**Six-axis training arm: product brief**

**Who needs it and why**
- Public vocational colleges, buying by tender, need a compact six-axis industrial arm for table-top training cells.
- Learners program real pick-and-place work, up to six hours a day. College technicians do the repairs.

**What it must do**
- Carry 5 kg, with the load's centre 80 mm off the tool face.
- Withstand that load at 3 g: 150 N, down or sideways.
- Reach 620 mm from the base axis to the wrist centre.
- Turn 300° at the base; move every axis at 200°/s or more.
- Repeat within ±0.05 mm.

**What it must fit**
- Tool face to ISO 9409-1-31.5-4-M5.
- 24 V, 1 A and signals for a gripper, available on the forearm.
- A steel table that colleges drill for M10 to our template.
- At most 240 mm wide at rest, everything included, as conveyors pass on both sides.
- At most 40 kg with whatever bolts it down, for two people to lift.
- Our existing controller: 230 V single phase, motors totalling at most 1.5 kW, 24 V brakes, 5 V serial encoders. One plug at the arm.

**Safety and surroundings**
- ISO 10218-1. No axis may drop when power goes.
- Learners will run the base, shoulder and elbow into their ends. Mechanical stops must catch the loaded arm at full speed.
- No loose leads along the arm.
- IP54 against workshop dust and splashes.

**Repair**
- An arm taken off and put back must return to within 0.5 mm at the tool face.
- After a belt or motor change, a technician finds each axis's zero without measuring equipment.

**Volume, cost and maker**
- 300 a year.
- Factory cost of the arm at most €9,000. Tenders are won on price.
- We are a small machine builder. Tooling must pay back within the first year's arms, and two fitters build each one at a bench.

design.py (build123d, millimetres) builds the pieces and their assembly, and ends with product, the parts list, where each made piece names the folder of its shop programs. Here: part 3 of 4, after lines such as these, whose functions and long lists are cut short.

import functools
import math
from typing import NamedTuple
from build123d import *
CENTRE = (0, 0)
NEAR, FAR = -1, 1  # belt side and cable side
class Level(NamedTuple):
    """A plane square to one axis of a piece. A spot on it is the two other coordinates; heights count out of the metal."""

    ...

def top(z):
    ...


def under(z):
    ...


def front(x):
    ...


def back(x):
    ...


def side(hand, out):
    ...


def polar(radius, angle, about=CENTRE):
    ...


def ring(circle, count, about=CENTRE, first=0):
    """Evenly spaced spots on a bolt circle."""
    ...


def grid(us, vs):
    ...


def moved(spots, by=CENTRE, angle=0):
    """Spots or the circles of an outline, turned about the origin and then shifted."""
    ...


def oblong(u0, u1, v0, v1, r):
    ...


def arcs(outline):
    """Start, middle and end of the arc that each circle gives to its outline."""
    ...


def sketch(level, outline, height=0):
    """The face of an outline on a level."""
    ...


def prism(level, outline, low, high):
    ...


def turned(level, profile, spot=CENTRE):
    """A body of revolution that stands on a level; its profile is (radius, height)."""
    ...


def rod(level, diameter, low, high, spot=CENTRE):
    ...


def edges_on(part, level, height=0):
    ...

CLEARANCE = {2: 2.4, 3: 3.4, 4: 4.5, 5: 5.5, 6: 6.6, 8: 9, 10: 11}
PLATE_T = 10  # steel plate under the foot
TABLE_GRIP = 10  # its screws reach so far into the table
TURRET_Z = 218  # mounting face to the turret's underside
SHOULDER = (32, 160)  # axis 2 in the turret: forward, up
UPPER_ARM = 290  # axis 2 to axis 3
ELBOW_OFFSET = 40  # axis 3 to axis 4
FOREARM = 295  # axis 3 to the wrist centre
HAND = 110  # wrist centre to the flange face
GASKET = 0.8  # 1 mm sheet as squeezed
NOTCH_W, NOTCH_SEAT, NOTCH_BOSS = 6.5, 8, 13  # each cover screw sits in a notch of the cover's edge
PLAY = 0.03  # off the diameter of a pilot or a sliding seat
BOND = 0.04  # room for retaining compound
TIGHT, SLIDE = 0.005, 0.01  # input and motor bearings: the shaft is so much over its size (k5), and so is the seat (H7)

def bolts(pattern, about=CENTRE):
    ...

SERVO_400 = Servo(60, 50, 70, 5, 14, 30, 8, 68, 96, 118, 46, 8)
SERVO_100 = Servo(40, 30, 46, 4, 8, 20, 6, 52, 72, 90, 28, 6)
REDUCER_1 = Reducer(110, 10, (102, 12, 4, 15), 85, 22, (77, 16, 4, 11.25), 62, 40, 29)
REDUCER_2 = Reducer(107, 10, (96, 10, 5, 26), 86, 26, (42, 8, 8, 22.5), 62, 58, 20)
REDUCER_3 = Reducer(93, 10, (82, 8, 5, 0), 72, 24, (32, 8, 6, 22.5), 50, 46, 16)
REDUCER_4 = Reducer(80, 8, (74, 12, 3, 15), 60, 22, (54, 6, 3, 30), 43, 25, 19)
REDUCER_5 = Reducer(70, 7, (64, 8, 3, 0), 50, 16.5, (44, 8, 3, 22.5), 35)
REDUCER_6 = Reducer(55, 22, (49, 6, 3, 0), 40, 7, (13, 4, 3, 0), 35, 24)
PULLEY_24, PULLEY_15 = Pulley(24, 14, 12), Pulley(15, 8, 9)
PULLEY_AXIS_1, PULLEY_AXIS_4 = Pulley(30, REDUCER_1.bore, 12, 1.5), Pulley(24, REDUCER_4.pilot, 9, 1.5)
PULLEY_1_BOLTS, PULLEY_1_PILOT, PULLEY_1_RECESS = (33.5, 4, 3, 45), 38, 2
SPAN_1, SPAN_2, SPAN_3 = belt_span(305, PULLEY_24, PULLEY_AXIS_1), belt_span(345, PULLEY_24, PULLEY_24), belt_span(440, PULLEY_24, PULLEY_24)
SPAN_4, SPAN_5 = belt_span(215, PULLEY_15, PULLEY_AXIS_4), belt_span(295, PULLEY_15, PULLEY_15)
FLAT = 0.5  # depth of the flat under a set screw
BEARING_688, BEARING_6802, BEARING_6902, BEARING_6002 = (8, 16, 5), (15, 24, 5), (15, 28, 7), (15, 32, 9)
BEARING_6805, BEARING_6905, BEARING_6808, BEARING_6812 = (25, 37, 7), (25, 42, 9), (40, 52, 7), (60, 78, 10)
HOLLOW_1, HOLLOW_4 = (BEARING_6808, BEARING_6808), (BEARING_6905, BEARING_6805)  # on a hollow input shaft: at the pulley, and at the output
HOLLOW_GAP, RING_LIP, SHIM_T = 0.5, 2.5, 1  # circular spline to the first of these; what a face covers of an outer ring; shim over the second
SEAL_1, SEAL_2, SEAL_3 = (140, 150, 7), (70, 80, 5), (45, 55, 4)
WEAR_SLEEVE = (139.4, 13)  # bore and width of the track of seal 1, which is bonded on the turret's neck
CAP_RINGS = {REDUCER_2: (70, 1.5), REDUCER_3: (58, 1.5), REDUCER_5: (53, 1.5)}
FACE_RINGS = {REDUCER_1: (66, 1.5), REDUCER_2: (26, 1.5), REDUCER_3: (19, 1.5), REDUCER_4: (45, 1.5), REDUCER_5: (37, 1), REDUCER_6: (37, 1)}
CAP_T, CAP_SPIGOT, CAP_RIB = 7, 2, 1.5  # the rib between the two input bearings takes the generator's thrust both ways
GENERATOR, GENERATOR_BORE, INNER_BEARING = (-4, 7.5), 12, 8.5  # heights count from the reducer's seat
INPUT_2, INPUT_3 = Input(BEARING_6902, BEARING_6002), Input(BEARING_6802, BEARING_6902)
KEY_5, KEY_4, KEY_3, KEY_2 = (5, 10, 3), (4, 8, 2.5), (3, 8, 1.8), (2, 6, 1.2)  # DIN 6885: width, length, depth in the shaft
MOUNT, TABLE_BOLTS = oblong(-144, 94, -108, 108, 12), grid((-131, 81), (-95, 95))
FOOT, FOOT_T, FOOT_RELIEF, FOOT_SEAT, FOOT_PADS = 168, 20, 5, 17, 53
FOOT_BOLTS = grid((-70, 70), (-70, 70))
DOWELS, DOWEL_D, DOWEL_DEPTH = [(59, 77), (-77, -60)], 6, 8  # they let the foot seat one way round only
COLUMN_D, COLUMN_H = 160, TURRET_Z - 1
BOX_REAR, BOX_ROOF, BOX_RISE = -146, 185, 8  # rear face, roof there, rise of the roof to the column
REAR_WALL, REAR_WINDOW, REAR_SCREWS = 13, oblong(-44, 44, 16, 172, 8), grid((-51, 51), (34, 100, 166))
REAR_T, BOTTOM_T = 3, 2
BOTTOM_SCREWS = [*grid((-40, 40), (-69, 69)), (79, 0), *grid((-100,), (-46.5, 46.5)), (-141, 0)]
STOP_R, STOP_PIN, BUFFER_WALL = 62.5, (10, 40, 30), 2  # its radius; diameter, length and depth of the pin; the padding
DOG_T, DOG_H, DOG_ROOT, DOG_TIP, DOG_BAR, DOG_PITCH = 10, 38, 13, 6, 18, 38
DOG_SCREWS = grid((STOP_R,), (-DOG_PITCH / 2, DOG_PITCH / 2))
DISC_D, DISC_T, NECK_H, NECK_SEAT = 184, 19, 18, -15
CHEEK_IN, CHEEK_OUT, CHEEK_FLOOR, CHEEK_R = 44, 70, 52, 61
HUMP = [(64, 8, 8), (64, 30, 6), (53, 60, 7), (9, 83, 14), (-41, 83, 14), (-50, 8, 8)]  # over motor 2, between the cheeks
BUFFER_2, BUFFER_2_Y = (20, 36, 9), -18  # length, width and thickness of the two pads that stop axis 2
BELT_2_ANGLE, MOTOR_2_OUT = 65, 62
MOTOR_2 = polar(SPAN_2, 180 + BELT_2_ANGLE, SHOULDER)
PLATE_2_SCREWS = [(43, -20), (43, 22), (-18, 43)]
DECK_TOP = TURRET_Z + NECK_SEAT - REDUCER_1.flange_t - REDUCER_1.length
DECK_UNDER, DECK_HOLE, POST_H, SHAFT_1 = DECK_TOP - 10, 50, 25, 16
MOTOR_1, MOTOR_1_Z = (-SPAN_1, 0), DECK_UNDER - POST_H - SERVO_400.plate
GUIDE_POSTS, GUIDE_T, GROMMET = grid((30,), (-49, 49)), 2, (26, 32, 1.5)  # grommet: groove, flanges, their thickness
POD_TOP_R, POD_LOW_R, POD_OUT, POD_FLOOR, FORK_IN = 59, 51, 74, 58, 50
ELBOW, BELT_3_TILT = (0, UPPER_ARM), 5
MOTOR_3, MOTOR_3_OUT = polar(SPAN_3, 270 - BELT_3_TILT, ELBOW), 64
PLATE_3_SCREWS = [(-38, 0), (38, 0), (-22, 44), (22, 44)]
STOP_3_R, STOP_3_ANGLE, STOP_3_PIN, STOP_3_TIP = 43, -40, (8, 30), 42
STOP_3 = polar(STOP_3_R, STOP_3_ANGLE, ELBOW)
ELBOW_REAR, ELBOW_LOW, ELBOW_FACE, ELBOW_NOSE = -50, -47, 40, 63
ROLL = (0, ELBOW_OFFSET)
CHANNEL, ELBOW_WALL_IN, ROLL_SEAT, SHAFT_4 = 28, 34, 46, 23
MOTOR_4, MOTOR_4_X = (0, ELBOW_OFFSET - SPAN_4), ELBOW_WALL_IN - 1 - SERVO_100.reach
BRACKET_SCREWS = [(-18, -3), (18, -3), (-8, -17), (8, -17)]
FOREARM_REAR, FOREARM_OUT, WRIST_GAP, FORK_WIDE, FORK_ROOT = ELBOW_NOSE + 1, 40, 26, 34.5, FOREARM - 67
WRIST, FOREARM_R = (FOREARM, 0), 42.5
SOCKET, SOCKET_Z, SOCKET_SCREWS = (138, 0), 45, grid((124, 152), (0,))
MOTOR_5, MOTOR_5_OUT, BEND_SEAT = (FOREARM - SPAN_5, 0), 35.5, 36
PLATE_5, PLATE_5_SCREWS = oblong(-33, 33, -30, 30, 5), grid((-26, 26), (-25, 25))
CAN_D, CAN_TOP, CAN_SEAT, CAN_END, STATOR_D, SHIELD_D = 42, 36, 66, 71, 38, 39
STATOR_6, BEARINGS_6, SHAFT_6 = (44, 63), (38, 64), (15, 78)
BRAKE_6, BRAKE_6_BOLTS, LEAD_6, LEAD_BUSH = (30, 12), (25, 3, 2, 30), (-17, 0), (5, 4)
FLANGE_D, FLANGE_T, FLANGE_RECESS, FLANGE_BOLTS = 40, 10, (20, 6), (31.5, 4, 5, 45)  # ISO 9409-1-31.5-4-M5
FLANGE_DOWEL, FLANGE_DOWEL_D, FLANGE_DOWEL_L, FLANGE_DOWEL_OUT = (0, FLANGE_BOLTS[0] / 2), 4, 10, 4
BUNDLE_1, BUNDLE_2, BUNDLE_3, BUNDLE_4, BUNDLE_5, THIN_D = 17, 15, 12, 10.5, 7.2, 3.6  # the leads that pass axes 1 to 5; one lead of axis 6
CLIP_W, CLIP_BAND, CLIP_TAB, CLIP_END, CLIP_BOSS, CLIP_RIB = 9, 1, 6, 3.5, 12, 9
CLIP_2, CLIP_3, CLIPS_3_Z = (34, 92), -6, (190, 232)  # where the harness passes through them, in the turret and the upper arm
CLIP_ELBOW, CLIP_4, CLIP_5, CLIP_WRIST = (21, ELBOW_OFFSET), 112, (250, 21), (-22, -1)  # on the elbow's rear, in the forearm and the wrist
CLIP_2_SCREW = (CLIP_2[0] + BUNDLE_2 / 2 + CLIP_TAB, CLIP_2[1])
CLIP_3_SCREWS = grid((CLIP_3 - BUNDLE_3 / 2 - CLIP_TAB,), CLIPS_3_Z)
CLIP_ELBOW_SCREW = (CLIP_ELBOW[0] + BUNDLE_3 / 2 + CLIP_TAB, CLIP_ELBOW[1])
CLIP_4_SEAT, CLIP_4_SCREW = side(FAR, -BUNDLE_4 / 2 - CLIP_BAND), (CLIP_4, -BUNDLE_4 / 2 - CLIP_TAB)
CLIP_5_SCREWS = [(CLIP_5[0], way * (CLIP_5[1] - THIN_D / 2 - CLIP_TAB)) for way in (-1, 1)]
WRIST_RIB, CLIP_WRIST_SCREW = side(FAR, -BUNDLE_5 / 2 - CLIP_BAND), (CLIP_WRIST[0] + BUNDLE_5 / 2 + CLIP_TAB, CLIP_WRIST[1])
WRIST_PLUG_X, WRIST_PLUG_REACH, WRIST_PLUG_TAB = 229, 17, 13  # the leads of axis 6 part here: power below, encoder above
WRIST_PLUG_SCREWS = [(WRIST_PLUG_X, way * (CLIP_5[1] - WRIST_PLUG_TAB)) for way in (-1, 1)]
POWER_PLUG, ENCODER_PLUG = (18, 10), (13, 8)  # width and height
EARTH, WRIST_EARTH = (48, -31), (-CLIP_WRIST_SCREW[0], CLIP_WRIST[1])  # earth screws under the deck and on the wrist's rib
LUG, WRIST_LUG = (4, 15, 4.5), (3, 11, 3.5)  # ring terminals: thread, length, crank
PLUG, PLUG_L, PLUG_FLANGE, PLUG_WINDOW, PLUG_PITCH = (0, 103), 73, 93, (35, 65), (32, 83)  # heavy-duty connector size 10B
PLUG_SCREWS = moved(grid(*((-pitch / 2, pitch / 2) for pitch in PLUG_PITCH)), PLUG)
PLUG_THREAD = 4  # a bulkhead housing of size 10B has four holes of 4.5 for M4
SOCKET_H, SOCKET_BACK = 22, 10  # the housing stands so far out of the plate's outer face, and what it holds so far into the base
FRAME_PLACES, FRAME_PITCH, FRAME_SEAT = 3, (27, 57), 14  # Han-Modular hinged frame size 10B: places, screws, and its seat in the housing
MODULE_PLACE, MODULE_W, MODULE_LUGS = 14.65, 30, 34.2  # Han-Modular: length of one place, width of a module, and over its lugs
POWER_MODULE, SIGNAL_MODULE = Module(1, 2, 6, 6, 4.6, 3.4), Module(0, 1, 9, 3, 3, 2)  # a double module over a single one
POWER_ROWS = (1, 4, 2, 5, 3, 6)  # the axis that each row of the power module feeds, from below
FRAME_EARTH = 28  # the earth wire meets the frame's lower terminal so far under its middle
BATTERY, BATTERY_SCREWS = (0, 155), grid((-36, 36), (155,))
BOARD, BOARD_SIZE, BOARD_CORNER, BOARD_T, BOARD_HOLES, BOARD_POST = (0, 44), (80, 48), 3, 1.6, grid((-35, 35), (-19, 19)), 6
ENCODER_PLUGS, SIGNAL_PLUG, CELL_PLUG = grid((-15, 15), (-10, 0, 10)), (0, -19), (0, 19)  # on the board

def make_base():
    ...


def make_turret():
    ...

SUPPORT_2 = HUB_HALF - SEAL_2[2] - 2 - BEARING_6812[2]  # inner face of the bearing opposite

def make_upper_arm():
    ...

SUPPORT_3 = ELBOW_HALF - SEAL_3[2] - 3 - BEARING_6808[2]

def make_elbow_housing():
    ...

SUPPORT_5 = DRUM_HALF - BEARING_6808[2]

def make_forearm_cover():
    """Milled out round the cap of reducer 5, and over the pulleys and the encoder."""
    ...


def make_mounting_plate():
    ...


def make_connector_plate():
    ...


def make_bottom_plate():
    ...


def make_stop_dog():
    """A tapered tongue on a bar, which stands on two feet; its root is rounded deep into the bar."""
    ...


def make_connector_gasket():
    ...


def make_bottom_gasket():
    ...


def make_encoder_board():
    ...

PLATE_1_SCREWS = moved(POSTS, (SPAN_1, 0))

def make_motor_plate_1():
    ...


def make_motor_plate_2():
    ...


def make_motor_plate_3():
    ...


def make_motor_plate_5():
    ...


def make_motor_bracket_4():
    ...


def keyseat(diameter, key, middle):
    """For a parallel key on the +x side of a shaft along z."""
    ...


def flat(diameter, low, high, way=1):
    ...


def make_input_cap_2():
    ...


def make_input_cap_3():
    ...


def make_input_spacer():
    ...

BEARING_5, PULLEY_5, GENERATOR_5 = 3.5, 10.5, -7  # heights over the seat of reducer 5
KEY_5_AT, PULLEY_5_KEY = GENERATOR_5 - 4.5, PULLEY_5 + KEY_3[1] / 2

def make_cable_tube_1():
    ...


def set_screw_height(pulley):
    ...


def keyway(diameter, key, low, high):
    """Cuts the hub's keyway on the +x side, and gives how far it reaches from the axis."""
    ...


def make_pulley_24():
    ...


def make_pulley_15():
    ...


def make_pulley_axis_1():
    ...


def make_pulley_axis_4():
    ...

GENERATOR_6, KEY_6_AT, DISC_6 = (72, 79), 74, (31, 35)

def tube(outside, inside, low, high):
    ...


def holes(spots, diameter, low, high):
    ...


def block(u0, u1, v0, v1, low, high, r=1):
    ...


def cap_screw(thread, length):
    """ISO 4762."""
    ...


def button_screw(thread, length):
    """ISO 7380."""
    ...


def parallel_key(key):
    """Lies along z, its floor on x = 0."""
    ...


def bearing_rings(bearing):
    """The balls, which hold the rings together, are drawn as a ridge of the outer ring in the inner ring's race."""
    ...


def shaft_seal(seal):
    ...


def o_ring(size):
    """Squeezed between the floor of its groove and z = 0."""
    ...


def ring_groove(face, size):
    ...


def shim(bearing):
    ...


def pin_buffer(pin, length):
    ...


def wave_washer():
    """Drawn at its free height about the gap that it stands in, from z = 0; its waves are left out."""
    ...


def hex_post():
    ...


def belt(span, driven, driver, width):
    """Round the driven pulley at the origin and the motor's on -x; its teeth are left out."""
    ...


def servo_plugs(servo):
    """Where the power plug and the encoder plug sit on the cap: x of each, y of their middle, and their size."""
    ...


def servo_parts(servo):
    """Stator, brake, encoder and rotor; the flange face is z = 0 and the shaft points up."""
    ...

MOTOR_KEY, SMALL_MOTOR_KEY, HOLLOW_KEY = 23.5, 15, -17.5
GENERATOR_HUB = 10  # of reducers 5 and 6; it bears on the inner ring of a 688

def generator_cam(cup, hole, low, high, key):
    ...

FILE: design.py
def cup_reducer_parts(reducer):
    """Circular spline with the bearing's outer ring, flexspline with the output, wave generator; the flange stands on z = 0."""
    t, cup, low, hub = reducer.flange_t, reducer.cup / 2, -reducer.length, reducer.pilot / 2
    with BuildPart() as spline:
        profile = [(cup + 4, low + 4), (reducer.body / 2, low + 4), (reducer.body / 2, 0), (reducer.flange / 2, 0), (reducer.flange / 2, t)]
        profile += [(cup + 2, t), (cup + 2, t - CAP_SPIGOT - 0.2), (cup + 0.1, t - CAP_SPIGOT - 0.2), (cup + 0.1, -2), (cup + 4, -2)]
        add(turned(top(0), profile))
        ring_groove(top(t), CAP_RINGS[reducer])
        holes(bolts(reducer.flange_bolts), CLEARANCE[5], 0, t)
    with BuildPart() as flexspline:
        hole = reducer.bore / 2
        add(
            turned(
                top(0),
                [
                    (hole, low), (hub, low), (hub, low + 4.2), (cup + 3.9, low + 4.2), (cup + 3.9, -13), (cup, -13), (cup, GENERATOR[1]),
                    (cup - 0.5, GENERATOR[1]), (cup - 0.5, -10), (hole, -10)
                ]
            )
        )
        ring_groove(under(low), FACE_RINGS[reducer])
        holes(bolts(reducer.face_bolts), reducer.face_bolts[2], low, -11)
    return spline.part, flexspline.part, generator_cam(reducer.cup, GENERATOR_BORE, *GENERATOR, KEY_4)


def hollow_reducer_parts(reducer, reach, bearings):
    """Circular spline, flexspline with the output flange, wave generator on its hollow shaft; the circular spline stands on z = 0."""
    cup, high, end = reducer.cup / 2, reducer.length, reducer.length + reducer.flange_t
    first, second = (outside / 2 - RING_LIP for _, outside, _ in bearings)
    with BuildPart() as spline:
        add(turned(top(0), [(first, 0), (reducer.body / 2, 0), (reducer.body / 2, high - 0.2), (cup + 0.1, high - 0.2), (cup + 0.1, 4), (first, 4)]))
        ring_groove(under(0), FACE_RINGS[reducer])
        holes(bolts(reducer.face_bolts), reducer.face_bolts[2], 0, 12)
    with BuildPart() as flexspline:
        flange = [(reducer.flange / 2, high), (reducer.flange / 2, end), (second, end), (second, high + 2)]
        add(turned(top(0), [(cup - 0.5, 6), (cup, 6), (cup, high), *flange, (cup - 0.5, high + 2)]))
        ring_groove(top(end), FACE_RINGS[reducer])
        holes(bolts(reducer.flange_bolts), CLEARANCE[reducer.flange_bolts[2]], high, end)
    with BuildPart() as generator:
        add(tube((PULLEY_1_PILOT if reducer is REDUCER_1 else reducer.pilot) - PLAY, reducer.bore, -reach, 0))
        add(tube(reducer.pilot + TIGHT, reducer.bore, -HOLLOW_GAP - bearings[0][2], end + bearings[1][2]))
        add(tube(reducer.pilot + 3, reducer.bore, -HOLLOW_GAP, end))
        add(tube(reducer.cup - 1.2, reducer.bore, 7, 14))
        if reducer is REDUCER_1:
            holes(bolts(PULLEY_1_BOLTS), 3, -reach, 8 - reach)
        else:
            keyseat(reducer.pilot, KEY_3, HOLLOW_KEY)
            flat(reducer.pilot, -reach - 3, 10 - reach, -1)
    return spline.part, flexspline.part, generator.part


def bend_reducer_parts():
    """Reducer 5: flexspline with the fixed flange, circular spline as the output, wave generator."""
    reducer, cup, low, t = REDUCER_5, REDUCER_5.cup / 2, -REDUCER_5.length, REDUCER_5.flange_t
    with BuildPart() as flexspline:
        add(turned(top(0), [(cup - 0.5, low + 2), (cup, low + 2), (cup, 0), (reducer.flange / 2, 0), (reducer.flange / 2, t), (cup - 0.5, t)]))
        ring_groove(top(t), CAP_RINGS[reducer])
        holes(bolts(reducer.flange_bolts), CLEARANCE[3], 0, t)
    with BuildPart() as spline:
        add(tube(reducer.body, reducer.cup + 0.2, low, -0.1))
        ring_groove(under(low), FACE_RINGS[reducer])
        holes(bolts(reducer.face_bolts), 3, low, low + 7)
    with BuildPart() as generator:
        add(tube(reducer.cup - 1.2, 8, low + 2.5, GENERATOR_5))
        add(tube(GENERATOR_HUB, 8, low, GENERATOR_5))
        keyway(8, KEY_2, low, GENERATOR_5)
    return flexspline.part, spline.part, generator.part


def flange_reducer_parts():
    """Reducer 6, whose painted housing and output are the end of the wrist."""
    reducer, cup = REDUCER_6, REDUCER_6.cup / 2
    end, face = CAN_END + reducer.flange_t, HAND - FLANGE_T
    with BuildPart() as spline:
        rim = reducer.flange / 2
        add(
            turned(
                top(0), [(cup + 0.1, CAN_END), (rim, CAN_END), (rim, end - 0.6), (rim - 0.6, end), (20.1, end), (20.1, end - 9), (cup + 0.1, end - 9)]
            )
        )
        ring_groove(under(CAN_END), FACE_RINGS[reducer])
        holes(bolts(reducer.flange_bolts), CLEARANCE[3], CAN_END, end)
    with BuildPart() as flexspline:
        hub, pilot = reducer.body / 2, reducer.pilot / 2
        add(
            turned(
                top(0),
                [
                    (0, end - 8), (cup - 0.5, end - 8), (cup - 0.5, GENERATOR_6[0]), (cup, GENERATOR_6[0]), (cup, end - 8.8), (hub, end - 8.8),
                    (hub, face), (pilot, face), (pilot, face - 1.7), (0, face - 1.7)
                ]
            )
        )
        holes(bolts(reducer.face_bolts), 3, face - 10, face)
        holes([FLANGE_DOWEL], FLANGE_DOWEL_D, face + FLANGE_DOWEL_OUT - FLANGE_DOWEL_L, face)
    return spline.part, flexspline.part, generator_cam(
        reducer.cup, 8, CAN_END - 2, GENERATOR_6[1], KEY_2
    ) - tube(40, GENERATOR_HUB, CAN_END - 2, GENERATOR_6[0])


def flatted_hub(body, low, high):
    """A hub that is bonded on the flatted end of the motor shaft of axis 6."""
    return body - (rod(top(0), 6 + BOND, low, high) - block(3 + BOND / 2 - FLAT, 5, -4, 4, low, high, 0.5))


BRAKE_6_TOP = CAN_TOP - BRAKE_6[1]


def brake_6_parts():
    with BuildPart() as coil:
        add(tube(BRAKE_6[0], 10.4, BRAKE_6_TOP, CAN_TOP))
        holes([CENTRE], 20.4, DISC_6[0] + 0.9, DISC_6[1] - 0.9)
        holes(bolts(BRAKE_6_BOLTS), CLEARANCE[2], BRAKE_6_TOP, CAN_TOP)
    return coil.part, flatted_hub(rod(top(0), 10, *DISC_6) + rod(top(0), 20, DISC_6[0] + 1, DISC_6[1] - 1), *DISC_6)


def encoder_6_parts():
    with BuildPart() as head:
        add(rod(top(0), 20, SHAFT_6[0] - 2, BRAKE_6_TOP))
        add([prism(top(BRAKE_6_TOP), [(0, 0, 6), (*ear, 2.4)], -1.5, 0) for ear in bolts(BRAKE_6_BOLTS)])
        holes([CENTRE], 17, SHAFT_6[0] - 0.5, BRAKE_6_TOP)
        holes(bolts(BRAKE_6_BOLTS), CLEARANCE[2], BRAKE_6_TOP - 2, BRAKE_6_TOP)
    ends = (SHAFT_6[0], SHAFT_6[0] + 4)
    return head.part, flatted_hub(rod(top(0), 16, *ends), *ends)


GLAND_END, GLANDS = 90, (-16, 16)
GLAND_X = BOX_REAR - GASKET - REAR_T - GLAND_END
FRAME_SCREWS = grid(*((-pitch / 2, pitch / 2) for pitch in FRAME_PITCH))

def base_connector_parts():
    """A heavy-duty rectangular connector on z = 0: bulkhead housing with four posts for its frame, and hood with two glands."""
    # The lever that latches the hood is left out, and so are the mating frame and modules inside the hood
    flange, half, (u, v) = PLUG_FLANGE / 2, PLUG_L / 2, (size / 2 for size in PLUG_WINDOW)
    post_u, post_v = (pitch / 2 - 4 for pitch in FRAME_PITCH)
    with BuildPart() as housing:
        add(block(-21.5, 21.5, -flange, flange, 0, 3, 4))
        add(block(-21.5, 21.5, 1 - half, half - 1, 3, SOCKET_H, 4))
        add(block(-u, u, -v, v, FRAME_SEAT, SOCKET_H, 2), mode=Mode.SUBTRACT)
        add([block(-u, u, -post_v, post_v, 0, FRAME_SEAT), block(-post_u, post_u, -v, v, 0, FRAME_SEAT)], mode=Mode.SUBTRACT)
        holes(FRAME_SCREWS, 3, FRAME_SEAT - 8, FRAME_SEAT)
        holes(moved(PLUG_SCREWS, (0, -PLUG[1])), CLEARANCE[PLUG_THREAD], 0, 3)
    with BuildPart() as hood:
        mouth, end = oblong(-22, 22, -half, half, 5), oblong(-20.5, 20.5, -30.5, 30.5, 3.5)
        loft([sketch(top(SOCKET_H), mouth), sketch(top(30), mouth), sketch(top(62), end)], ruled=True)
        fillet(edges_on(hood, top(62)), 2)
    with BuildPart() as gland:
        with BuildSketch(Plane.XY.offset(62)):
            RegularPolygon(14, 6, major_radius=False)
        extrude(amount=8)
        add(turned(top(62), [(0, 0), (13.5, 0), (13.5, GLAND_END - 66), (11.5, GLAND_END - 62), (0, GLAND_END - 62)]))
    return housing.part, hood.part, gland.part


def module_body(module):
    """A module in the housing, whose +y points down; each place has a lug on both sides."""
    u, v, lug = MODULE_W / 2, module.places * MODULE_PLACE / 2, MODULE_LUGS / 2
    with BuildPart() as body:
        add(block(-u, u, -module.middle - v, -module.middle + v, -SOCKET_BACK, SOCKET_H))
        for k in range(module.places):
            y = MODULE_PLACE * (k + 0.5) - module.middle - v
            add(block(-lug, lug, y - 3, y + 3, FRAME_SEAT - 6, FRAME_SEAT - 2, 0.5))
    return body.part


def contact_module(module):
    # The mouths for its cores are drawn in even rows
    with BuildPart() as insert:
        add(module_body(module))
        with Locations((0, -module.middle, -SOCKET_BACK)), GridLocations(module.pitch, module.pitch, module.columns, module.rows):
            Cylinder(module.cavity / 2, SOCKET_BACK, align=(Align.CENTER, Align.CENTER, Align.MIN), mode=Mode.SUBTRACT)
    return insert.part


def module_frame():
    """It closes over the modules' lugs, has four captive screws and an earth terminal at each end, and finds its place in the plate's window."""
    u, band, ears = MODULE_LUGS / 2, FRAME_PLACES * MODULE_PLACE / 2 + 2, FRAME_PITCH[1] / 2 + 3.5
    with BuildPart() as frame:
        add(block(-u, u, -band, band, -SOCKET_BACK / 2, FRAME_SEAT))
        add(block(-u, u, -ears, ears, FRAME_SEAT, FRAME_SEAT + 3, 2))
        add(block(-6, 6, -ears, ears, -SOCKET_BACK, FRAME_SEAT))
        add([Pos(*spot, FRAME_SEAT + 3) * cap_screw(3, 8) for spot in FRAME_SCREWS])
        add([module_body(module) for module in (POWER_MODULE, SIGNAL_MODULE)], mode=Mode.SUBTRACT)
    return frame.part


def user_socket():
    """A panel connector for the tool's signals, with its hood and locking bail."""
    with BuildPart() as socket:
        add([block(-18, 18, -9, 9, 0, 2, 3), block(-9, 9, -7, 7, 2, 10, 3), block(-10, 10, -9, 9, 10, 15, 2), rod(top(0), 11, -11, 0)])
        holes(moved(SOCKET_SCREWS, (-SOCKET[0], 0)), CLEARANCE[3], 0, 2)
        bail = [(-12, 5, 2), (-7, 9, -2), (7, 9, -2), (10, 6, 2), (13, 14, 2), (-10, 12, 4)]
        add([prism(side(hand, 7.5), bail, 0, 2) for hand in (NEAR, FAR)])
    return socket.part


def cable_clip(bore):
    """A P-clip. Its tab lies on z = 0 with the hole at the origin; the loop stands at -x."""
    loop, outside = (-bore / 2 - CLIP_TAB, bore / 2 + CLIP_BAND), bore + 2 * CLIP_BAND
    with BuildPart() as clip:
        add(rod(side(FAR, 0), outside, -CLIP_W / 2, CLIP_W / 2, loop))
        add(block(loop[0] + 1, CLIP_END, -CLIP_W / 2, CLIP_W / 2, 0, 2 * CLIP_BAND, 2))
        add(rod(side(FAR, 0), bore, -CLIP_W, CLIP_W, loop), mode=Mode.SUBTRACT)
        holes([CENTRE], CLEARANCE[3], 0, 2 * CLIP_BAND)
    return clip.part


def grommet():
    groove, flanges, thickness = GROMMET
    return tube(flanges, BUNDLE_1, -thickness, GUIDE_T + thickness) - tube(flanges + 1, groove, 0, GUIDE_T)


def wrist_plug_parts(size, way):
    """A socket with its tab on z = 0 and the hole at the origin; and the plug that goes into it, from +y or from -y."""
    middle, half, height = -WRIST_PLUG_TAB, size[0] / 2, size[1]
    with BuildPart() as socket:
        add(block(middle - half, middle + half, -5, 5, 0, height))
        add(block(middle, CLIP_END, -CLIP_W / 2, CLIP_W / 2, 0, 2 * CLIP_BAND, 2))
        holes([CENTRE], CLEARANCE[3], 0, 2 * CLIP_BAND)
    return socket.part, block(middle - half + 1, middle + half - 1, *sorted((5 * way, WRIST_PLUG_REACH * way)), 0.5, height - 0.5)


def earth_lug(size):
    """A cranked ring terminal on z = 0, its barrel toward -y."""
    thread, length, crank = size
    with BuildPart() as lug:
        add(rod(top(0), 2 * thread, 0, 0.8))
        add(block(-thread / 2, thread / 2, -thread - 2, 0, 0, 0.8, 0.3))
        add(block(-thread / 2, thread / 2, -thread - 2, -thread - 1, 0, crank, 0.3))
        add(rod(side(NEAR, 0), thread + 0.4, thread + 1.5, length, (0, crank)))
        holes([CENTRE], thread + 0.3, 0, 0.8)
    return lug.part


def battery():
    with BuildPart() as pack:
        add(block(-41, 41, -5, 5, 0, 2, 3))
        add(block(-29, 29, -8.5, 8.5, 0, 9, 1))
        add(rod(front(0), 14.5, -25, 25, (0, 9)))
        holes(moved(BATTERY_SCREWS, (0, -BATTERY[1])), CLEARANCE[3], 0, 2)
    return pack.part


# ================================================================ assembly
TABLE = Pos(0, 0, TABLE_GRIP)
BASE = TABLE * Pos(0, 0, PLATE_T)
TURRET = BASE * Pos(0, 0, TURRET_Z)
ARM = TURRET * Pos(SHOULDER[0], 0, SHOULDER[1])
ELBOW_BODY = ARM * Pos(0, 0, UPPER_ARM)
FORE = ELBOW_BODY * Pos(0, 0, ELBOW_OFFSET)
WRIST_BODY = FORE * Pos(FOREARM, 0, 0)
FLIP = Rot(180, 0, 0)

# The seat of each reducer and the flange face of each motor, z along the shaft
SEAT_1, SERVO_1 = BASE * top(DECK_TOP).place(), BASE * top(MOTOR_1_Z).place(MOTOR_1)
SEAT_2, SERVO_2 = TURRET * side(NEAR, CHEEK_FLOOR).place(SHOULDER), TURRET * side(NEAR, MOTOR_2_OUT).place(MOTOR_2)
SEAT_3, SERVO_3 = ARM * side(NEAR, POD_FLOOR).place(ELBOW), ARM * side(NEAR, MOTOR_3_OUT).place(MOTOR_3) * Rot(0, 0, -BELT_3_TILT)
SEAT_4, SERVO_4 = ELBOW_BODY * front(ROLL_SEAT).place(ROLL), ELBOW_BODY * front(MOTOR_4_X).place(MOTOR_4)
SEAT_5, SERVO_5 = FORE * side(NEAR, BEND_SEAT).place(WRIST), FORE * side(NEAR, MOTOR_5_OUT).place(MOTOR_5)
SEAT_6 = WRIST_BODY * under(0).place()
LARGE, SMALL, CUPS = [SERVO_1, SERVO_2, SERVO_3], [SERVO_4, SERVO_5], [(SEAT_2, INPUT_2), (SEAT_3, INPUT_3)]
LARGE_CASES = [SERVO_1 * Rot(0, 0, -90), SERVO_2, SERVO_3]
SMALL_CASES = [SERVO_4, SERVO_5 * Rot(0, 0, 90)]
STUB_2_AT, STUB_3_AT = TURRET * side(FAR, CHEEK_FLOOR).place(SHOULDER), ARM * side(FAR, POD_FLOOR).place(ELBOW)
STUB_5_AT = FORE * side(FAR, BEND_SEAT).place(WRIST)
REAR = BASE * front(BOX_REAR - GASKET - REAR_T).place()  # the connector plate's outer face, z inward
CONNECTOR = REAR * Pos(*PLUG) * FLIP
BOARD_AT = REAR * Pos(*BOARD, BOARD_POST)
BOTTOM_AT = BASE * Pos(0, 0, FOOT_RELIEF - GASKET - BOTTOM_T)
SOCKET_AT = FORE * top(SOCKET_Z).place(SOCKET)
DOG_AT = BASE * front(STOP_R - DOG_T / 2).place((0, DECK_UNDER))
STOP_PIN_AT, STOP_3_AT = TURRET * Pos(-STOP_R, 0, STOP_PIN[2] - STOP_PIN[1] - NECK_H), ARM * side(FAR, STOP_3_TIP).place(STOP_3)
EARTH_AT, WRIST_EARTH_AT = BASE * under(DECK_UNDER).place(EARTH), WRIST_BODY * WRIST_RIB.place(WRIST_EARTH) * Rot(0, 0, -90)
CLIP_2_AT, CLIP_4_AT = TURRET * side(FAR, CHEEK_OUT).place(CLIP_2_SCREW), FORE * CLIP_4_SEAT.place(CLIP_4_SCREW) * Rot(0, 0, 90)
CLIPS_3_AT = [*(ARM * side(FAR, POD_OUT).place(s) * Rot(0, 0, 180) for s in CLIP_3_SCREWS), ELBOW_BODY * back(ELBOW_REAR).place(CLIP_ELBOW_SCREW)]
CLIPS_5_AT, WRIST_PLUGS_AT = (
    [FORE * side(FAR, FOREARM_OUT).place(s) * Rot(0, 0, math.copysign(90, s[1])) for s in spots] for spots in (CLIP_5_SCREWS, WRIST_PLUG_SCREWS)
)
WRIST_CLIP_AT = WRIST_BODY * WRIST_RIB.place(CLIP_WRIST_SCREW)
GUIDE_AT = BASE * Pos(0, 0, DECK_UNDER - POST_H - GUIDE_T)

# Pulleys stand on their flanges
HOLLOW_PULLEY_1 = SEAT_1 * Pos(0, 0, PULLEY_1_RECESS - SHAFT_1) * FLIP
HOLLOW_PULLEY_4 = SEAT_4 * Pos(0, 0, ELBOW_WALL_IN - 1 - ROLL_SEAT) * FLIP
MOTOR_PULLEY_1 = DECK_TOP - SHAFT_1 + PULLEY_1_RECESS - PULLEY_24.width - MOTOR_1_Z
MOTOR_PULLEY_2, MOTOR_PULLEY_3 = CHEEK_FLOOR + INPUT_2.pulley_at - MOTOR_2_OUT, POD_FLOOR + INPUT_3.pulley_at - MOTOR_3_OUT
MOTOR_PULLEY_4 = SERVO_100.reach - PULLEY_15.width
PULLEYS_24 = [
    *(servo * Pos(0, 0, z) for servo, z in zip(LARGE, (MOTOR_PULLEY_1, MOTOR_PULLEY_2, MOTOR_PULLEY_3))),
    *(seat * Pos(0, 0, stack.pulley_at + PULLEY_24.width) * FLIP for seat, stack in CUPS)
]
PULLEYS_15 = [*(s * Pos(0, 0, MOTOR_PULLEY_4) for s in SMALL), SEAT_5 * Pos(0, 0, PULLEY_5 + PULLEY_15.width) * FLIP]


def at(frame, spots, z, piece, flip=False):
    """Copies at spots of a frame's plane."""
    return [frame * Pos(*spot[:2], z) * (FLIP if flip else Pos()) * piece for spot in spots]


def on(frame, level, spots, piece, height=0):
    """Copies that stand on a level of a link."""
    return [frame * level.place(spot, height) * piece for spot in spots]


def set_screw(pulley_at, pulley, tip, piece, length, way=1):
    return pulley_at * Level(0, way, way * (tip + length)).place((0, set_screw_height(pulley))) * piece


def key_top(pulley, key):
    return pulley.bore / 2 + key[0] - key[2]


def hollow_places(seat, reducer, bearings):
    """Where the two bearings of a hollow input shaft stand, and the shim over the second."""
    end = reducer.length + reducer.flange_t
    return [seat * Pos(0, 0, z) for z in (-HOLLOW_GAP - bearings[0][2], end, end + bearings[1][2])]


def face_rings(seat, reducer):
    """The O-rings in both faces of a hollow reducer."""
    return [seat * place * o_ring(FACE_RINGS[reducer]) for place in (FLIP, Pos(0, 0, reducer.length + reducer.flange_t))]


def on_hump(flat, along):
    """A place on the flat that follows a circle of the hump's outline, so far from its front end."""
    start, end = (Vector(x, BUFFER_2_Y, z) for x, z in (arcs(HUMP)[flat][2], arcs(HUMP)[flat + 1][0]))
    way = (end - start).normalized()
    return TURRET * Location(Plane(start + way * along, x_dir=way, z_dir=(way.Z, 0, -way.X)))


def cover_screws(frame, covers):
    return [s for cover in covers for s in on(frame, cover.seam, cover.screws, cap_screw(3, 16), NOTCH_SEAT)]


def gaskets(frame, out, piece):
    return [frame * side(NEAR, y).place() * piece for y in (out - 0.1, -out - GASKET - 0.1)]


# Each lead is a bundle of fine-stranded, greased cores in a loose sleeve, so that a joint's twist only lays them round each other.
# It is clipped with its joints in the middle of their ranges. The pairs of the encoders are twisted and screened.
POWER_D, LEAD_D, EARTH_D, CELL_D, CORE_D, MAIN_D = 5.5, 4, 3, 1.6, 1.5, 22
LEADS = {f"{kind} {axis}": LEAD_D if axis < 6 else THIN_D for kind in ("power", "encoder") for axis in range(1, 7)}
LEADS |= {"power 1": POWER_D, "power 2": POWER_D, "power 3": POWER_D, "user": LEAD_D}
BEND = 3.5  # usual radius, in diameters; the least is 3
BEHIND_MOTOR, BESIDE_MOTOR = BOX_REAR + 26.5, 43.5
SERVICE_LOOP = 48  # the leads go on so far past axis 1 and come back, which lets the connector plate come 100 mm off the base
WRIST_LOOP, WRIST_LOOP_OUT = 24.5, (43.5, 47.5)  # each lead of axis 6 winds and unwinds round axis 5: radius, and how far out it lies
BOARD_PLUGS_X = BOX_REAR - GASKET - REAR_T + BOARD_POST + BOARD_T + 6
MODULES_X = BOX_REAR - GASKET - REAR_T + SOCKET_BACK
# The height at which each lead leaves its module: the user line has the signal module's top row, and the encoders the two under it
LEAD_ROWS = {f"power {axis}": POWER_MODULE.row(k) for k, axis in enumerate(POWER_ROWS)}
LEAD_ROWS |= {"user": SIGNAL_MODULE.row(2), "signal": SIGNAL_MODULE.row(0.5), "earth": PLUG[1] - FRAME_EARTH}
FRAMES = {"base": BASE, "turret": TURRET, "upper arm": ARM, "elbow housing": ELBOW_BODY, "forearm": FORE, "wrist": WRIST_BODY}


def corner(body, *point, radius=None):
    """A corner of a cable's way, given in its link's own coordinates."""
    return body, (FRAMES[body] * Pos(*point)).position, radius


def plug_at(body, case, servo, which, sideways=False):
    """The last corner and the end of a lead at a servo's power (0) or encoder (1) plug."""
    xs, y, size = servo_plugs(servo)
    spots = [(y + size / 2 + out, size - servo.length) if sideways else (y, -servo.length - out) for out in (2.6 * size + 1, 0)]
    return [(body, (case * Pos(xs[which], *spot)).position, None) for spot in spots]


# The trunk runs up axis 1, through the turret's cable side into axis 2, under motor 3, through axis 3,
# round a spare loop under the elbow's cover, and along axis 4.
TURRET_RUN, ARM_RUN, ELBOW_RUN = CHEEK_OUT + CLIP_BAND + BUNDLE_2 / 2, POD_OUT + CLIP_BAND + BUNDLE_3 / 2, ELBOW_REAR - CLIP_BAND - BUNDLE_3 / 2
TRUNK = [
    corner("base", 0, 0, 60),
    corner("turret", 0, 0, 5, radius=23),
    corner("turret", CLIP_2[0], 22, 40, radius=24),
    corner("turret", CLIP_2[0], TURRET_RUN, 47, radius=23),
    corner("turret", CLIP_2[0], TURRET_RUN, SHOULDER[1], radius=24),
    corner("upper arm", 0, 4, 0, radius=24),
    corner("upper arm", CLIP_3, 4, 79, radius=24),
    corner("upper arm", CLIP_3, ARM_RUN, 108, radius=26),
    corner("upper arm", CLIP_3, ARM_RUN, UPPER_ARM + 3, radius=21),
    corner("elbow housing", 0, 20, 8.5, radius=16),
    corner("elbow housing", ELBOW_RUN, CLIP_ELBOW[0], 13, radius=16),
    corner("elbow housing", ELBOW_RUN, CLIP_ELBOW[0], 62, radius=16),
    corner("elbow housing", ELBOW_RUN, -13, 62, radius=16),
    corner("elbow housing", ELBOW_RUN, -13, 24, radius=16),
    corner("elbow housing", 0, *ROLL, radius=30),
    corner("forearm", CLIP_4 + 14, 0, 0, radius=14),
    corner("forearm", CLIP_4 + 30, 0, 0),
]


def packed(bundle, rim, middle=()):
    """Where each lead lies in a bundle: most side by side against the clip, up to two in the middle."""
    shares = [math.asin(LEADS[name] / (bundle - LEADS[name])) for name in rim]
    angles = [360 * (sum(shares[:k]) + (share - shares[0]) / 2) / sum(shares) for k, share in enumerate(shares)]
    spots = {name: polar((bundle - LEADS[name]) / 2, angle) for name, angle in zip(rim, angles)}
    return spots | {name: (0, LEAD_D * (k - (len(middle) - 1) / 2)) for k, name in enumerate(middle)}


LANES = {  # from which corner of the trunk on they hold
    1: packed(
        BUNDLE_1, ["power 2", "encoder 6", "power 4", "encoder 4", "power 5", "power 3", "encoder 3", "encoder 5", "power 6"], ["encoder 2", "user"]
    ),
    3: packed(BUNDLE_2, ["encoder 6", "power 4", "encoder 4", "power 5", "power 3", "encoder 3", "encoder 5", "power 6"], ["user"]),
    7: packed(BUNDLE_3, ["encoder 6", "power 4", "encoder 4", "power 5", "encoder 5", "power 6"], ["user"]),
    12: packed(BUNDLE_4, ["encoder 6", "user", "power 5", "encoder 5", "power 6"]),
}


def lane(name, last):
    """The corners of one lead beside the trunk's, up to the given one."""
    across, corners = [Vector(1, 0, 0), Vector(0, 1, 0)], []
    for k in range(1, last + 1):
        (_, before, _), (body, point, radius), (_, after, _) = TRUNK[k - 1 : k + 2]
        u, v = LANES[max(first for first in LANES if first <= k)][name]
        offset, a, b = across[0] * u + across[1] * v, (point - before).normalized(), (after - point).normalized()
        mitre, inward = (a + b).normalized(), b - a * a.dot(b)
        inside = offset.dot(inward) / inward.length if inward.length > 1e-6 else 0
        corners.append((body, point + offset - a * (offset.dot(mitre) / a.dot(mitre)), radius - inside))
        across = [w - mitre * (2 * w.dot(mitre)) for w in across]
    return corners


def cable(d, finish, corners):
    """A cable that runs straight between its corners and is bent round each."""
    ways = [(q[1] - p[1]).normalized() for p, q in zip(corners, corners[1:])]
    points = [(corners[0][0], corners[0][1], ways[0])]
    for (body, point, radius), a, b in zip(corners[1:], ways, ways[1:]):
        reach = (radius or BEND * d) * math.tan(math.radians(a.get_angle(b)) / 2)
        points += [(body, point - a * reach, a), (body, point + b * reach, b)]
    points.append((corners[-1][0], corners[-1][1], ways[-1]))
    return {"d": d, "finish": finish, "through": [[body, [round(v, 2) for v in p], [round(v, 4) for v in way]] for body, p, way in points]}


def round_motor(hand, y, start, z, x=MODULES_X, end=SERVICE_LOOP):
    """From the base's socket or the board, across behind motor 1 at the height of its start, and forward past it to the height z."""
    behind = [corner("base", u, v * hand, start) for u, v in [(x, y), (BEHIND_MOTOR, y), (BEHIND_MOTOR, BESIDE_MOTOR)]]
    return [*behind, corner("base", end, BESIDE_MOTOR * hand, z)]


def up_trunk(name, z, last):
    """From the far end of the service loop back to axis 1, and along the trunk."""
    x, y = LANES[1][name]
    return [corner("base", SERVICE_LOOP, y, z), corner("base", x, y, z), *lane(name, last)]


def power_lead(name, hand, z, last):
    return [*round_motor(hand, 3, LEAD_ROWS[name], z), *up_trunk(name, z, last)]


def from_board(axis, end=SERVICE_LOOP):
    y, z = moved(ENCODER_PLUGS, BOARD)[axis - 1]
    return round_motor(math.copysign(1, y), abs(y), z, z, BOARD_PLUGS_X, end)


def encoder_lead(axis, last):
    return [*from_board(axis), *up_trunk(f"encoder {axis}", BOARD[1] + ENCODER_PLUGS[axis - 1][1], last)]


def cell_wire(hand):
    """From one pole of the cell, down past the socket, to its pin on the board."""
    x, high, low = BOX_REAR + 10, BATTERY[1], BOARD[1] + CELL_PLUG[1]
    spots = [(x, 25, high), (x, 34, high), (x + 8, 34, high - 20), (x + 8, 34, low), (x + 8, 1, low), (BOARD_PLUGS_X, 1, low)]
    return [corner("base", u, v * hand, z) for u, v, z in spots]


def wrist_ways(way):
    """Along the forearm's cable side to a wrist plug, low or high; and from its socket once round axis 5, into the wrist and through its clip."""
    y, z, loop, out, tight = FOREARM_OUT + CLIP_BAND + THIN_D / 2, way * CLIP_5[1], WRIST_LOOP, WRIST_LOOP_OUT[way > 0], 3 * THIN_D + 0.2
    x, beside = CLIP_WRIST[0] + way * THIN_D / 2, -way * (THIN_D + 0.4) / 2
    before = [corner("forearm", 156, y, z), corner("forearm", WRIST_PLUG_X - WRIST_PLUG_REACH, y, z)]
    after = [corner("forearm", u, y, z) for u in (WRIST_PLUG_X + 5, CLIP_5[0] + 8)] + [corner("forearm", FOREARM - loop + 4, out, way * loop)]
    turn = [(loop, way * loop, loop - 2), (loop, -way * loop, loop - 2), (-loop, -way * loop, tight), (-loop, beside, tight), (0, beside, tight + 2)]
    after += [corner("forearm", FOREARM + u, out, w, radius=radius) for u, w, radius in turn]
    arch = [(0, 13 + beside, beside), (0, 13 + beside, 23 + beside), (x, 0, 23 + beside)]
    return before, after + [corner("wrist", *point, radius=tight) for point in arch]


def main_cable(z):
    """From a gland of the base's plug toward the cabinet."""
    x, high = GLAND_X - 86 - z, PLUG[1] + z
    return [corner("base", GLAND_X, 0, high), corner("base", x, 0, high, radius=80 + z), corner("base", x, 0, -PLATE_T)]


def harness():
    orange, green, yellow_green, black = "#d9731a rubber", "#2f7d45 rubber", "#b5c21e rubber", "black rubber"
    large = [[plug_at(body, case, SERVO_400, k, body == "base") for k in (0, 1)] for body, case in zip(FRAMES, LARGE_CASES)]
    small = [[plug_at(body, case, SERVO_100, k, True) for k in (0, 1)] for body, case in zip(["elbow housing", "forearm"], SMALL_CASES)]
    (power_6, wrist_power), (encoder_6, wrist_encoder) = wrist_ways(-1), wrist_ways(1)
    fork, beside = CLIP_WRIST[0] - THIN_D / 2, CLIP_WRIST[0] + THIN_D / 2  # under the wrist's clip, the power lead gives off its earth and brake cores
    to_stator_6 = [corner("wrist", x, 0, z) for x, z in [(fork, -12), (LEAD_6[0], -30), (LEAD_6[0], -STATOR_6[0])]]
    to_encoder_6 = [corner("wrist", beside, 0, -14), corner("wrist", -10, 0, -19)]
    to_brake_6 = [corner("wrist", *p) for p in [(fork, 0, -9), (fork + 2, 4, -14), (-12, 4, -16), (-12, 4, -BRAKE_6_TOP)]]
    y, (x, z) = WRIST_RIB.at + WRIST_LUG[2], WRIST_EARTH
    to_wrist_lug = [corner("wrist", *p) for p in [(fork, 0, -9), (fork + 4, -4, -10), (-10, -2, -9), (-4, y, z), (x - WRIST_LUG[1], y, z)]]
    signal = [*grid((MODULES_X, BEHIND_MOTOR), (LEAD_ROWS["signal"],)), *grid((BEHIND_MOTOR, BOARD_PLUGS_X), (BOARD[1] + SIGNAL_PLUG[1],))]
    earth = LEAD_ROWS["earth"]
    to_lug = [corner("base", EARTH[0], 3, earth), *(corner("base", EARTH[0], y, DECK_UNDER - LUG[2]) for y in (3, EARTH[1] + LUG[1]))]
    to_socket = [corner("forearm", *SOCKET, z) for z in (24, SOCKET_Z - 11)]
    power = [
        [*round_motor(FAR, 3, LEAD_ROWS["power 1"], 80, end=0), corner("base", 25, 20, 55), *large[0][0]],
        [*power_lead("power 2", FAR, 104, 2), corner("turret", 42, 78, 40), *large[1][0]],
        [*power_lead("power 3", FAR, 112, 6), corner("upper arm", -19, 76, 104), *large[2][0]],
        [*power_lead("power 4", NEAR, 96, 11), corner("elbow housing", -70, -12, 60), *small[0][0]],
        [*power_lead("power 5", NEAR, 102, 15), *small[1][0]],
        [*power_lead("power 6", NEAR, 108, 15), *power_6],
    ]
    encoders = [
        [*from_board(1, 10), corner("base", 10, -5, 28), *large[0][1]],
        [*encoder_lead(2, 2), corner("turret", 28, 74, 50), *large[1][1]],
        [*encoder_lead(3, 6), corner("upper arm", -5, 72, 102), *large[2][1]],
        [*encoder_lead(4, 11), corner("elbow housing", -72, -13, 57), *small[0][1]],
        [*encoder_lead(5, 15), *small[1][1]],
        [*encoder_lead(6, 15), *encoder_6],
    ]
    return [
        *(cable(LEADS[f"power {axis}"], orange, way) for axis, way in enumerate(power, 1)),
        *(cable(LEADS[f"encoder {axis}"], green, way) for axis, way in enumerate(encoders, 1)),
        cable(LEADS["user"], black, [*power_lead("user", NEAR, 90, 15), *to_socket]),  # tool
        cable(THIN_D, orange, wrist_power + to_stator_6),
        cable(THIN_D, green, wrist_encoder + to_encoder_6),
        cable(CORE_D, black, to_brake_6),
        cable(CORE_D, yellow_green, to_wrist_lug),
        cable(POWER_D, green, [corner("base", x, 0, z, radius=3 * POWER_D) for x, z in signal]),
        cable(CELL_D, "red rubber", cell_wire(FAR)),
        cable(CELL_D, black, cell_wire(NEAR)),
        cable(EARTH_D, yellow_green, [*round_motor(NEAR, 3, earth, earth), *to_lug]),
        *(cable(MAIN_D, black, main_cable(z)) for z in GLANDS),
    ]


if __name__ == "__main__":
    stator_400, brake_400, encoder_400, rotor_400 = servo_parts(SERVO_400)
    stator_100, brake_100, encoder_100, rotor_100 = servo_parts(SERVO_100)
    spline_1, flexspline_1, generator_1 = hollow_reducer_parts(REDUCER_1, SHAFT_1, HOLLOW_1)
    spline_2, flexspline_2, generator_2 = cup_reducer_parts(REDUCER_2)
    spline_3, flexspline_3, generator_3 = cup_reducer_parts(REDUCER_3)
    spline_4, flexspline_4, generator_4 = hollow_reducer_parts(REDUCER_4, SHAFT_4, HOLLOW_4)
    flexspline_5, spline_5, generator_5 = bend_reducer_parts()
    spline_6, flexspline_6, generator_6 = flange_reducer_parts()
    brake_6, brake_disc_6 = brake_6_parts()
    encoder_6, code_disc_6 = encoder_6_parts()
    housing, hood, gland = base_connector_parts()
    wrist_socket, wrist_plug = wrist_plug_parts(POWER_PLUG, -1)
    encoder_socket, encoder_plug = wrist_plug_parts(ENCODER_PLUG, 1)
    outer_688, inner_688 = bearing_rings(BEARING_688)
    outer_6802, inner_6802 = bearing_rings(BEARING_6802)
    outer_6902, inner_6902 = bearing_rings(BEARING_6902)
    outer_6002, inner_6002 = bearing_rings(BEARING_6002)
    outer_6805, inner_6805 = bearing_rings(BEARING_6805)
    outer_6905, inner_6905 = bearing_rings(BEARING_6905)
    outer_6808, inner_6808 = bearing_rings(BEARING_6808)
    outer_6812, inner_6812 = bearing_rings(BEARING_6812)
    places_688 = [SEAT_5 * Pos(0, 0, BEARING_5), SEAT_5 * Pos(0, 0, -REDUCER_5.length - BEARING_688[2]), *(SEAT_6 * Pos(0, 0, z) for z in BEARINGS_6)]
    place_6002, place_6802 = SEAT_2 * Pos(0, 0, INPUT_2.outer_at), SEAT_3 * Pos(0, 0, INNER_BEARING)
    places_6902 = [SEAT_2 * Pos(0, 0, INNER_BEARING), SEAT_3 * Pos(0, 0, INPUT_3.outer_at)]
    *hollow_1, shim_1_at = hollow_places(SEAT_1, REDUCER_1, HOLLOW_1)
    place_6905, place_6805, shim_4_at = hollow_places(SEAT_4, REDUCER_4, HOLLOW_4)
    places_6808 = [ELBOW_BODY * side(FAR, SUPPORT_3).place(), WRIST_BODY * side(FAR, SUPPORT_5).place(), *hollow_1]
    place_6812 = ARM * side(FAR, SUPPORT_2).place()
    forearm_cover, input_spacer = make_forearm_cover(), make_input_spacer()
    pulley_24, pulley_15 = make_pulley_24(), make_pulley_15()
    key_5, key_4, key_3, key_2 = (parallel_key(key) for key in (KEY_5, KEY_4, KEY_3, KEY_2))
    washer_3, washer_4, wide_washer = tube(7, 3.2, 0, 0.5), tube(9, 4.3, 0, 0.8), tube(15, 4.3, 0, 1)
    set_3, set_6, dowel = rod(top(0), 3, -3, 0), rod(top(0), 3, -6, 0), rod(top(0), DOWEL_D, 0, 16)
    post, standoff = hex_post(), tube(4.2, 3, 0, BOARD_POST)
    slots_4 = [(SERVO_2, PLATE_2_SCREWS), (SERVO_3, PLATE_3_SCREWS)]
    bracket_face, bracket_screws = front(ELBOW_FACE), moved(BRACKET_SCREWS, MOTOR_4)
    pad = block(-BUFFER_2[0] / 2, BUFFER_2[0] / 2, -BUFFER_2[1] / 2, BUFFER_2[1] / 2, 0, BUFFER_2[2], 2)
    spring, harness_clip, lead_clip = wave_washer(), cable_clip(BUNDLE_3), cable_clip(THIN_D)
    clip_places = [CLIP_2_AT, *CLIPS_3_AT, CLIP_4_AT, *CLIPS_5_AT, *WRIST_PLUGS_AT, WRIST_CLIP_AT]

    assembly = Compound(children=[
        TABLE * make_mounting_plate(),  # Mounting plate-1
        *on(TABLE, top(PLATE_T), TABLE_BOLTS, cap_screw(10, PLATE_T + TABLE_GRIP)),  # Table screw
        BASE * make_base(),  # Base-1
        *on(BASE, top(FOOT_SEAT), FOOT_BOLTS, cap_screw(8, 25)),  # Foot screw
        *at(TABLE, DOWELS, 1, dowel),  # Dowel
        BOTTOM_AT * make_bottom_plate(),  # Bottom plate-1
        BOTTOM_AT * Pos(0, 0, BOTTOM_T - 0.1) * make_bottom_gasket(),  # Bottom gasket-1
        *at(BOTTOM_AT, BOTTOM_SCREWS, 0, button_screw(3, 8), flip=True),  # Bottom screw
        *at(BOARD_AT, BOARD_HOLES, -BOARD_POST, standoff),  # Standoff
        BOARD_AT * make_encoder_board(),  # Encoder board-1
        *at(BOARD_AT, BOARD_HOLES, BOARD_T, button_screw(3, 6)),  # Board screw
        REAR * make_connector_plate(),  # Connector plate-1

        REAR * Pos(0, 0, REAR_T - 0.1) * make_connector_gasket(),  # Connector gasket-1
        *at(REAR, REAR_SCREWS, 0, button_screw(4, 10), flip=True),  # Connector plate screw
        CONNECTOR * housing,  # Base socket-1
        CONNECTOR * module_frame(),  # Module frame-1
        CONNECTOR * contact_module(POWER_MODULE),  # Power module-1
        CONNECTOR * contact_module(SIGNAL_MODULE),  # Signal module-1
        CONNECTOR * hood,  # Cable plug-1
        *at(CONNECTOR, grid((0,), GLANDS), 0, gland),  # Cable gland
        *at(REAR, PLUG_SCREWS, -3, cap_screw(PLUG_THREAD, 6), flip=True),  # Socket screw
        REAR * Pos(*BATTERY, REAR_T) * battery(),  # Battery-1
        *at(REAR, BATTERY_SCREWS, REAR_T + 2, cap_screw(3, 5)),  # Battery screw
        # servos
        *[case * stator_400 for case in LARGE_CASES],  # Stator 400
        *[case * brake_400 for case in LARGE_CASES],  # Brake 400
        *[case * encoder_400 for case in LARGE_CASES],  # Encoder 400
        *[servo * rotor_400 for servo in LARGE],  # Rotor 400
        *[s for servo in LARGE for s in at(servo, ring(SERVO_400.circle, 4, first=45), -SERVO_400.flange, cap_screw(5, 16), flip=True)],  # Motor screw M5
        *[case * stator_100 for case in SMALL_CASES],  # Stator 100
        *[case * brake_100 for case in SMALL_CASES],  # Brake 100
        *[case * encoder_100 for case in SMALL_CASES],  # Encoder 100
        *[servo * rotor_100 for servo in SMALL],  # Rotor 100
        *[s for servo in SMALL for s in at(servo, ring(SERVO_100.circle, 4, first=45), -SERVO_100.flange, cap_screw(4, 12), flip=True)],  # Motor screw M4
        # motor mounts
        SERVO_1 * make_motor_plate_1(),  # Motor plate 1-1
        SERVO_2 * make_motor_plate_2(),  # Motor plate 2-1
        SERVO_3 * make_motor_plate_3(),  # Motor plate 3-1
        SERVO_4 * make_motor_bracket_4(),  # Motor bracket 4-1
        SERVO_5 * make_motor_plate_5(),  # Motor plate 5-1
        *on(BASE, under(DECK_UNDER), GUIDE_POSTS, post),  # Deck post
        *at(SERVO_1, PLATE_1_SCREWS, 0, washer_4, flip=True),  # Washer M4
        *[w for servo, spots in slots_4 for w in at(servo, spots, SERVO_400.plate, washer_4)],  # Washer M4
        *at(SERVO_1, PLATE_1_SCREWS, -0.8, cap_screw(4, 16), flip=True),  # Tension screw M4
        *[s for servo, spots in slots_4 for s in at(servo, spots, SERVO_400.plate + 0.8, cap_screw(4, 16))],  # Tension screw M4
        *on(ELBOW_BODY, bracket_face, bracket_screws, washer_3),  # Washer M3
        *at(SERVO_5, PLATE_5_SCREWS, SERVO_100.plate, washer_3),  # Washer M3
        *on(ELBOW_BODY, bracket_face, bracket_screws, cap_screw(3, 12), 0.5),  # Tension screw M3
        *at(SERVO_5, PLATE_5_SCREWS, SERVO_100.plate + 0.5, cap_screw(3, 12)),  # Tension screw M3
        # belt stages
        *[place * pulley_24 for place in PULLEYS_24],  # Pulley 24
        *[place * pulley_15 for place in PULLEYS_15],  # Pulley 15
        HOLLOW_PULLEY_1 * make_pulley_axis_1(),  # Pulley axis 1-1
        HOLLOW_PULLEY_4 * make_pulley_axis_4(),  # Pulley axis 4-1
        *at(HOLLOW_PULLEY_1, bolts(PULLEY_1_BOLTS), PULLEY_AXIS_1.width, cap_screw(3, 16)),  # Pulley screw
        *[servo * Pos(SERVO_400.shaft / 2 - KEY_5[2], 0, MOTOR_KEY) * key_5 for servo in LARGE],  # Key 5
        *[seat * Pos(PULLEY_24.bore / 2 - KEY_5[2], 0, stack.belt_at) * key_5 for seat, stack in CUPS],  # Key 5
        *[servo * Pos(SERVO_100.shaft / 2 - KEY_3[2], 0, SMALL_MOTOR_KEY) * key_3 for servo in SMALL],  # Key 3
        SEAT_5 * Pos(PULLEY_15.bore / 2 - KEY_3[2], 0, PULLEY_5_KEY) * key_3,  # Key 3
        SEAT_4 * Pos(PULLEY_AXIS_4.bore / 2 - KEY_3[2], 0, HOLLOW_KEY) * key_3,  # Key 3
        *[set_screw(place, PULLEY_24, key_top(PULLEY_24, KEY_5), set_6, 6) for place in PULLEYS_24],  # Set screw long
        *[set_screw(place, PULLEY_15, key_top(PULLEY_15, KEY_3), set_3, 3) for place in PULLEYS_15],  # Set screw short
        set_screw(HOLLOW_PULLEY_4, PULLEY_AXIS_4, PULLEY_AXIS_4.bore / 2 - FLAT, set_3, 3, -1),  # Set screw short
        HOLLOW_PULLEY_1 * Pos(0, 0, PULLEY_24.width / 2) * belt(SPAN_1, PULLEY_AXIS_1, PULLEY_24, 9),  # Belt 1-1
        SEAT_2 * Pos(0, 0, INPUT_2.belt_at) * Rot(0, 0, BELT_2_ANGLE) * belt(SPAN_2, PULLEY_24, PULLEY_24, 9),  # Belt 2-1
        SEAT_3 * Pos(0, 0, INPUT_3.belt_at) * Rot(0, 0, 90 - BELT_3_TILT) * belt(SPAN_3, PULLEY_24, PULLEY_24, 9),  # Belt 3-1
        HOLLOW_PULLEY_4 * Pos(0, 0, PULLEY_15.width / 2) * Rot(0, 0, -90) * belt(SPAN_4, PULLEY_AXIS_4, PULLEY_15, 6),  # Belt 4-1
        PULLEYS_15[2] * Pos(0, 0, PULLEY_15.width / 2) * belt(SPAN_5, PULLEY_15, PULLEY_15, 6),  # Belt 5-1
        # axis 1
        TURRET * make_turret(),  # Turret-1
        SEAT_1 * spline_1,  # Circular spline 1-1
        SEAT_1 * flexspline_1,  # Flexspline 1-1
        SEAT_1 * generator_1,  # Wave generator 1-1
        *on(BASE, under(DECK_UNDER), bolts(REDUCER_1.face_bolts), cap_screw(4, 20)),  # Deck screw
        *at(SEAT_1, bolts(REDUCER_1.flange_bolts), REDUCER_1.length, cap_screw(4, 20), flip=True),  # Turret screw
        *face_rings(SEAT_1, REDUCER_1),  # Face O-ring 1
        shim_1_at * shim(HOLLOW_1[1]),  # Shim 1-1
        shim_1_at * Pos(0, 0, SHIM_T) * make_cable_tube_1(),  # Cable tube 1-1
        BASE * Pos(0, 0, COLUMN_H - SEAL_1[2]) * shaft_seal(SEAL_1),  # Turret seal-1
        TURRET * tube(SEAL_1[0], WEAR_SLEEVE[0], -WEAR_SLEEVE[1], 0),  # Wear sleeve-1
        DOG_AT * make_stop_dog(),  # Stop dog-1
        *on(BASE, under(DECK_UNDER), DOG_SCREWS, cap_screw(6, 30), DOG_BAR),  # Stop screw
        STOP_PIN_AT * rod(top(0), STOP_PIN[0], 0, STOP_PIN[1]),  # Stop pin-1
        STOP_PIN_AT * pin_buffer(STOP_PIN, STOP_PIN[1] - STOP_PIN[2]),  # Turret buffer-1
        # axes 2 and 3
        ARM * make_upper_arm(),  # Upper arm-1
        ELBOW_BODY * make_elbow_housing(),  # Elbow housing-1
        SEAT_2 * spline_2,  # Circular spline 2-1
        SEAT_2 * flexspline_2,  # Flexspline 2-1
        SEAT_2 * generator_2,  # Wave generator 2-1
        SEAT_3 * spline_3,  # Circular spline 3-1
        SEAT_3 * flexspline_3,  # Flexspline 3-1
        SEAT_3 * generator_3,  # Wave generator 3-1
        SEAT_2 * make_input_cap_2(),  # Input cap 2-1
        SEAT_3 * make_input_cap_3(),  # Input cap 3-1
        SEAT_2 * Pos(0, 0, REDUCER_2.flange_t) * o_ring(CAP_RINGS[REDUCER_2]),  # Cap O-ring 2-1
        SEAT_3 * Pos(0, 0, REDUCER_3.flange_t) * o_ring(CAP_RINGS[REDUCER_3]),  # Cap O-ring 3-1
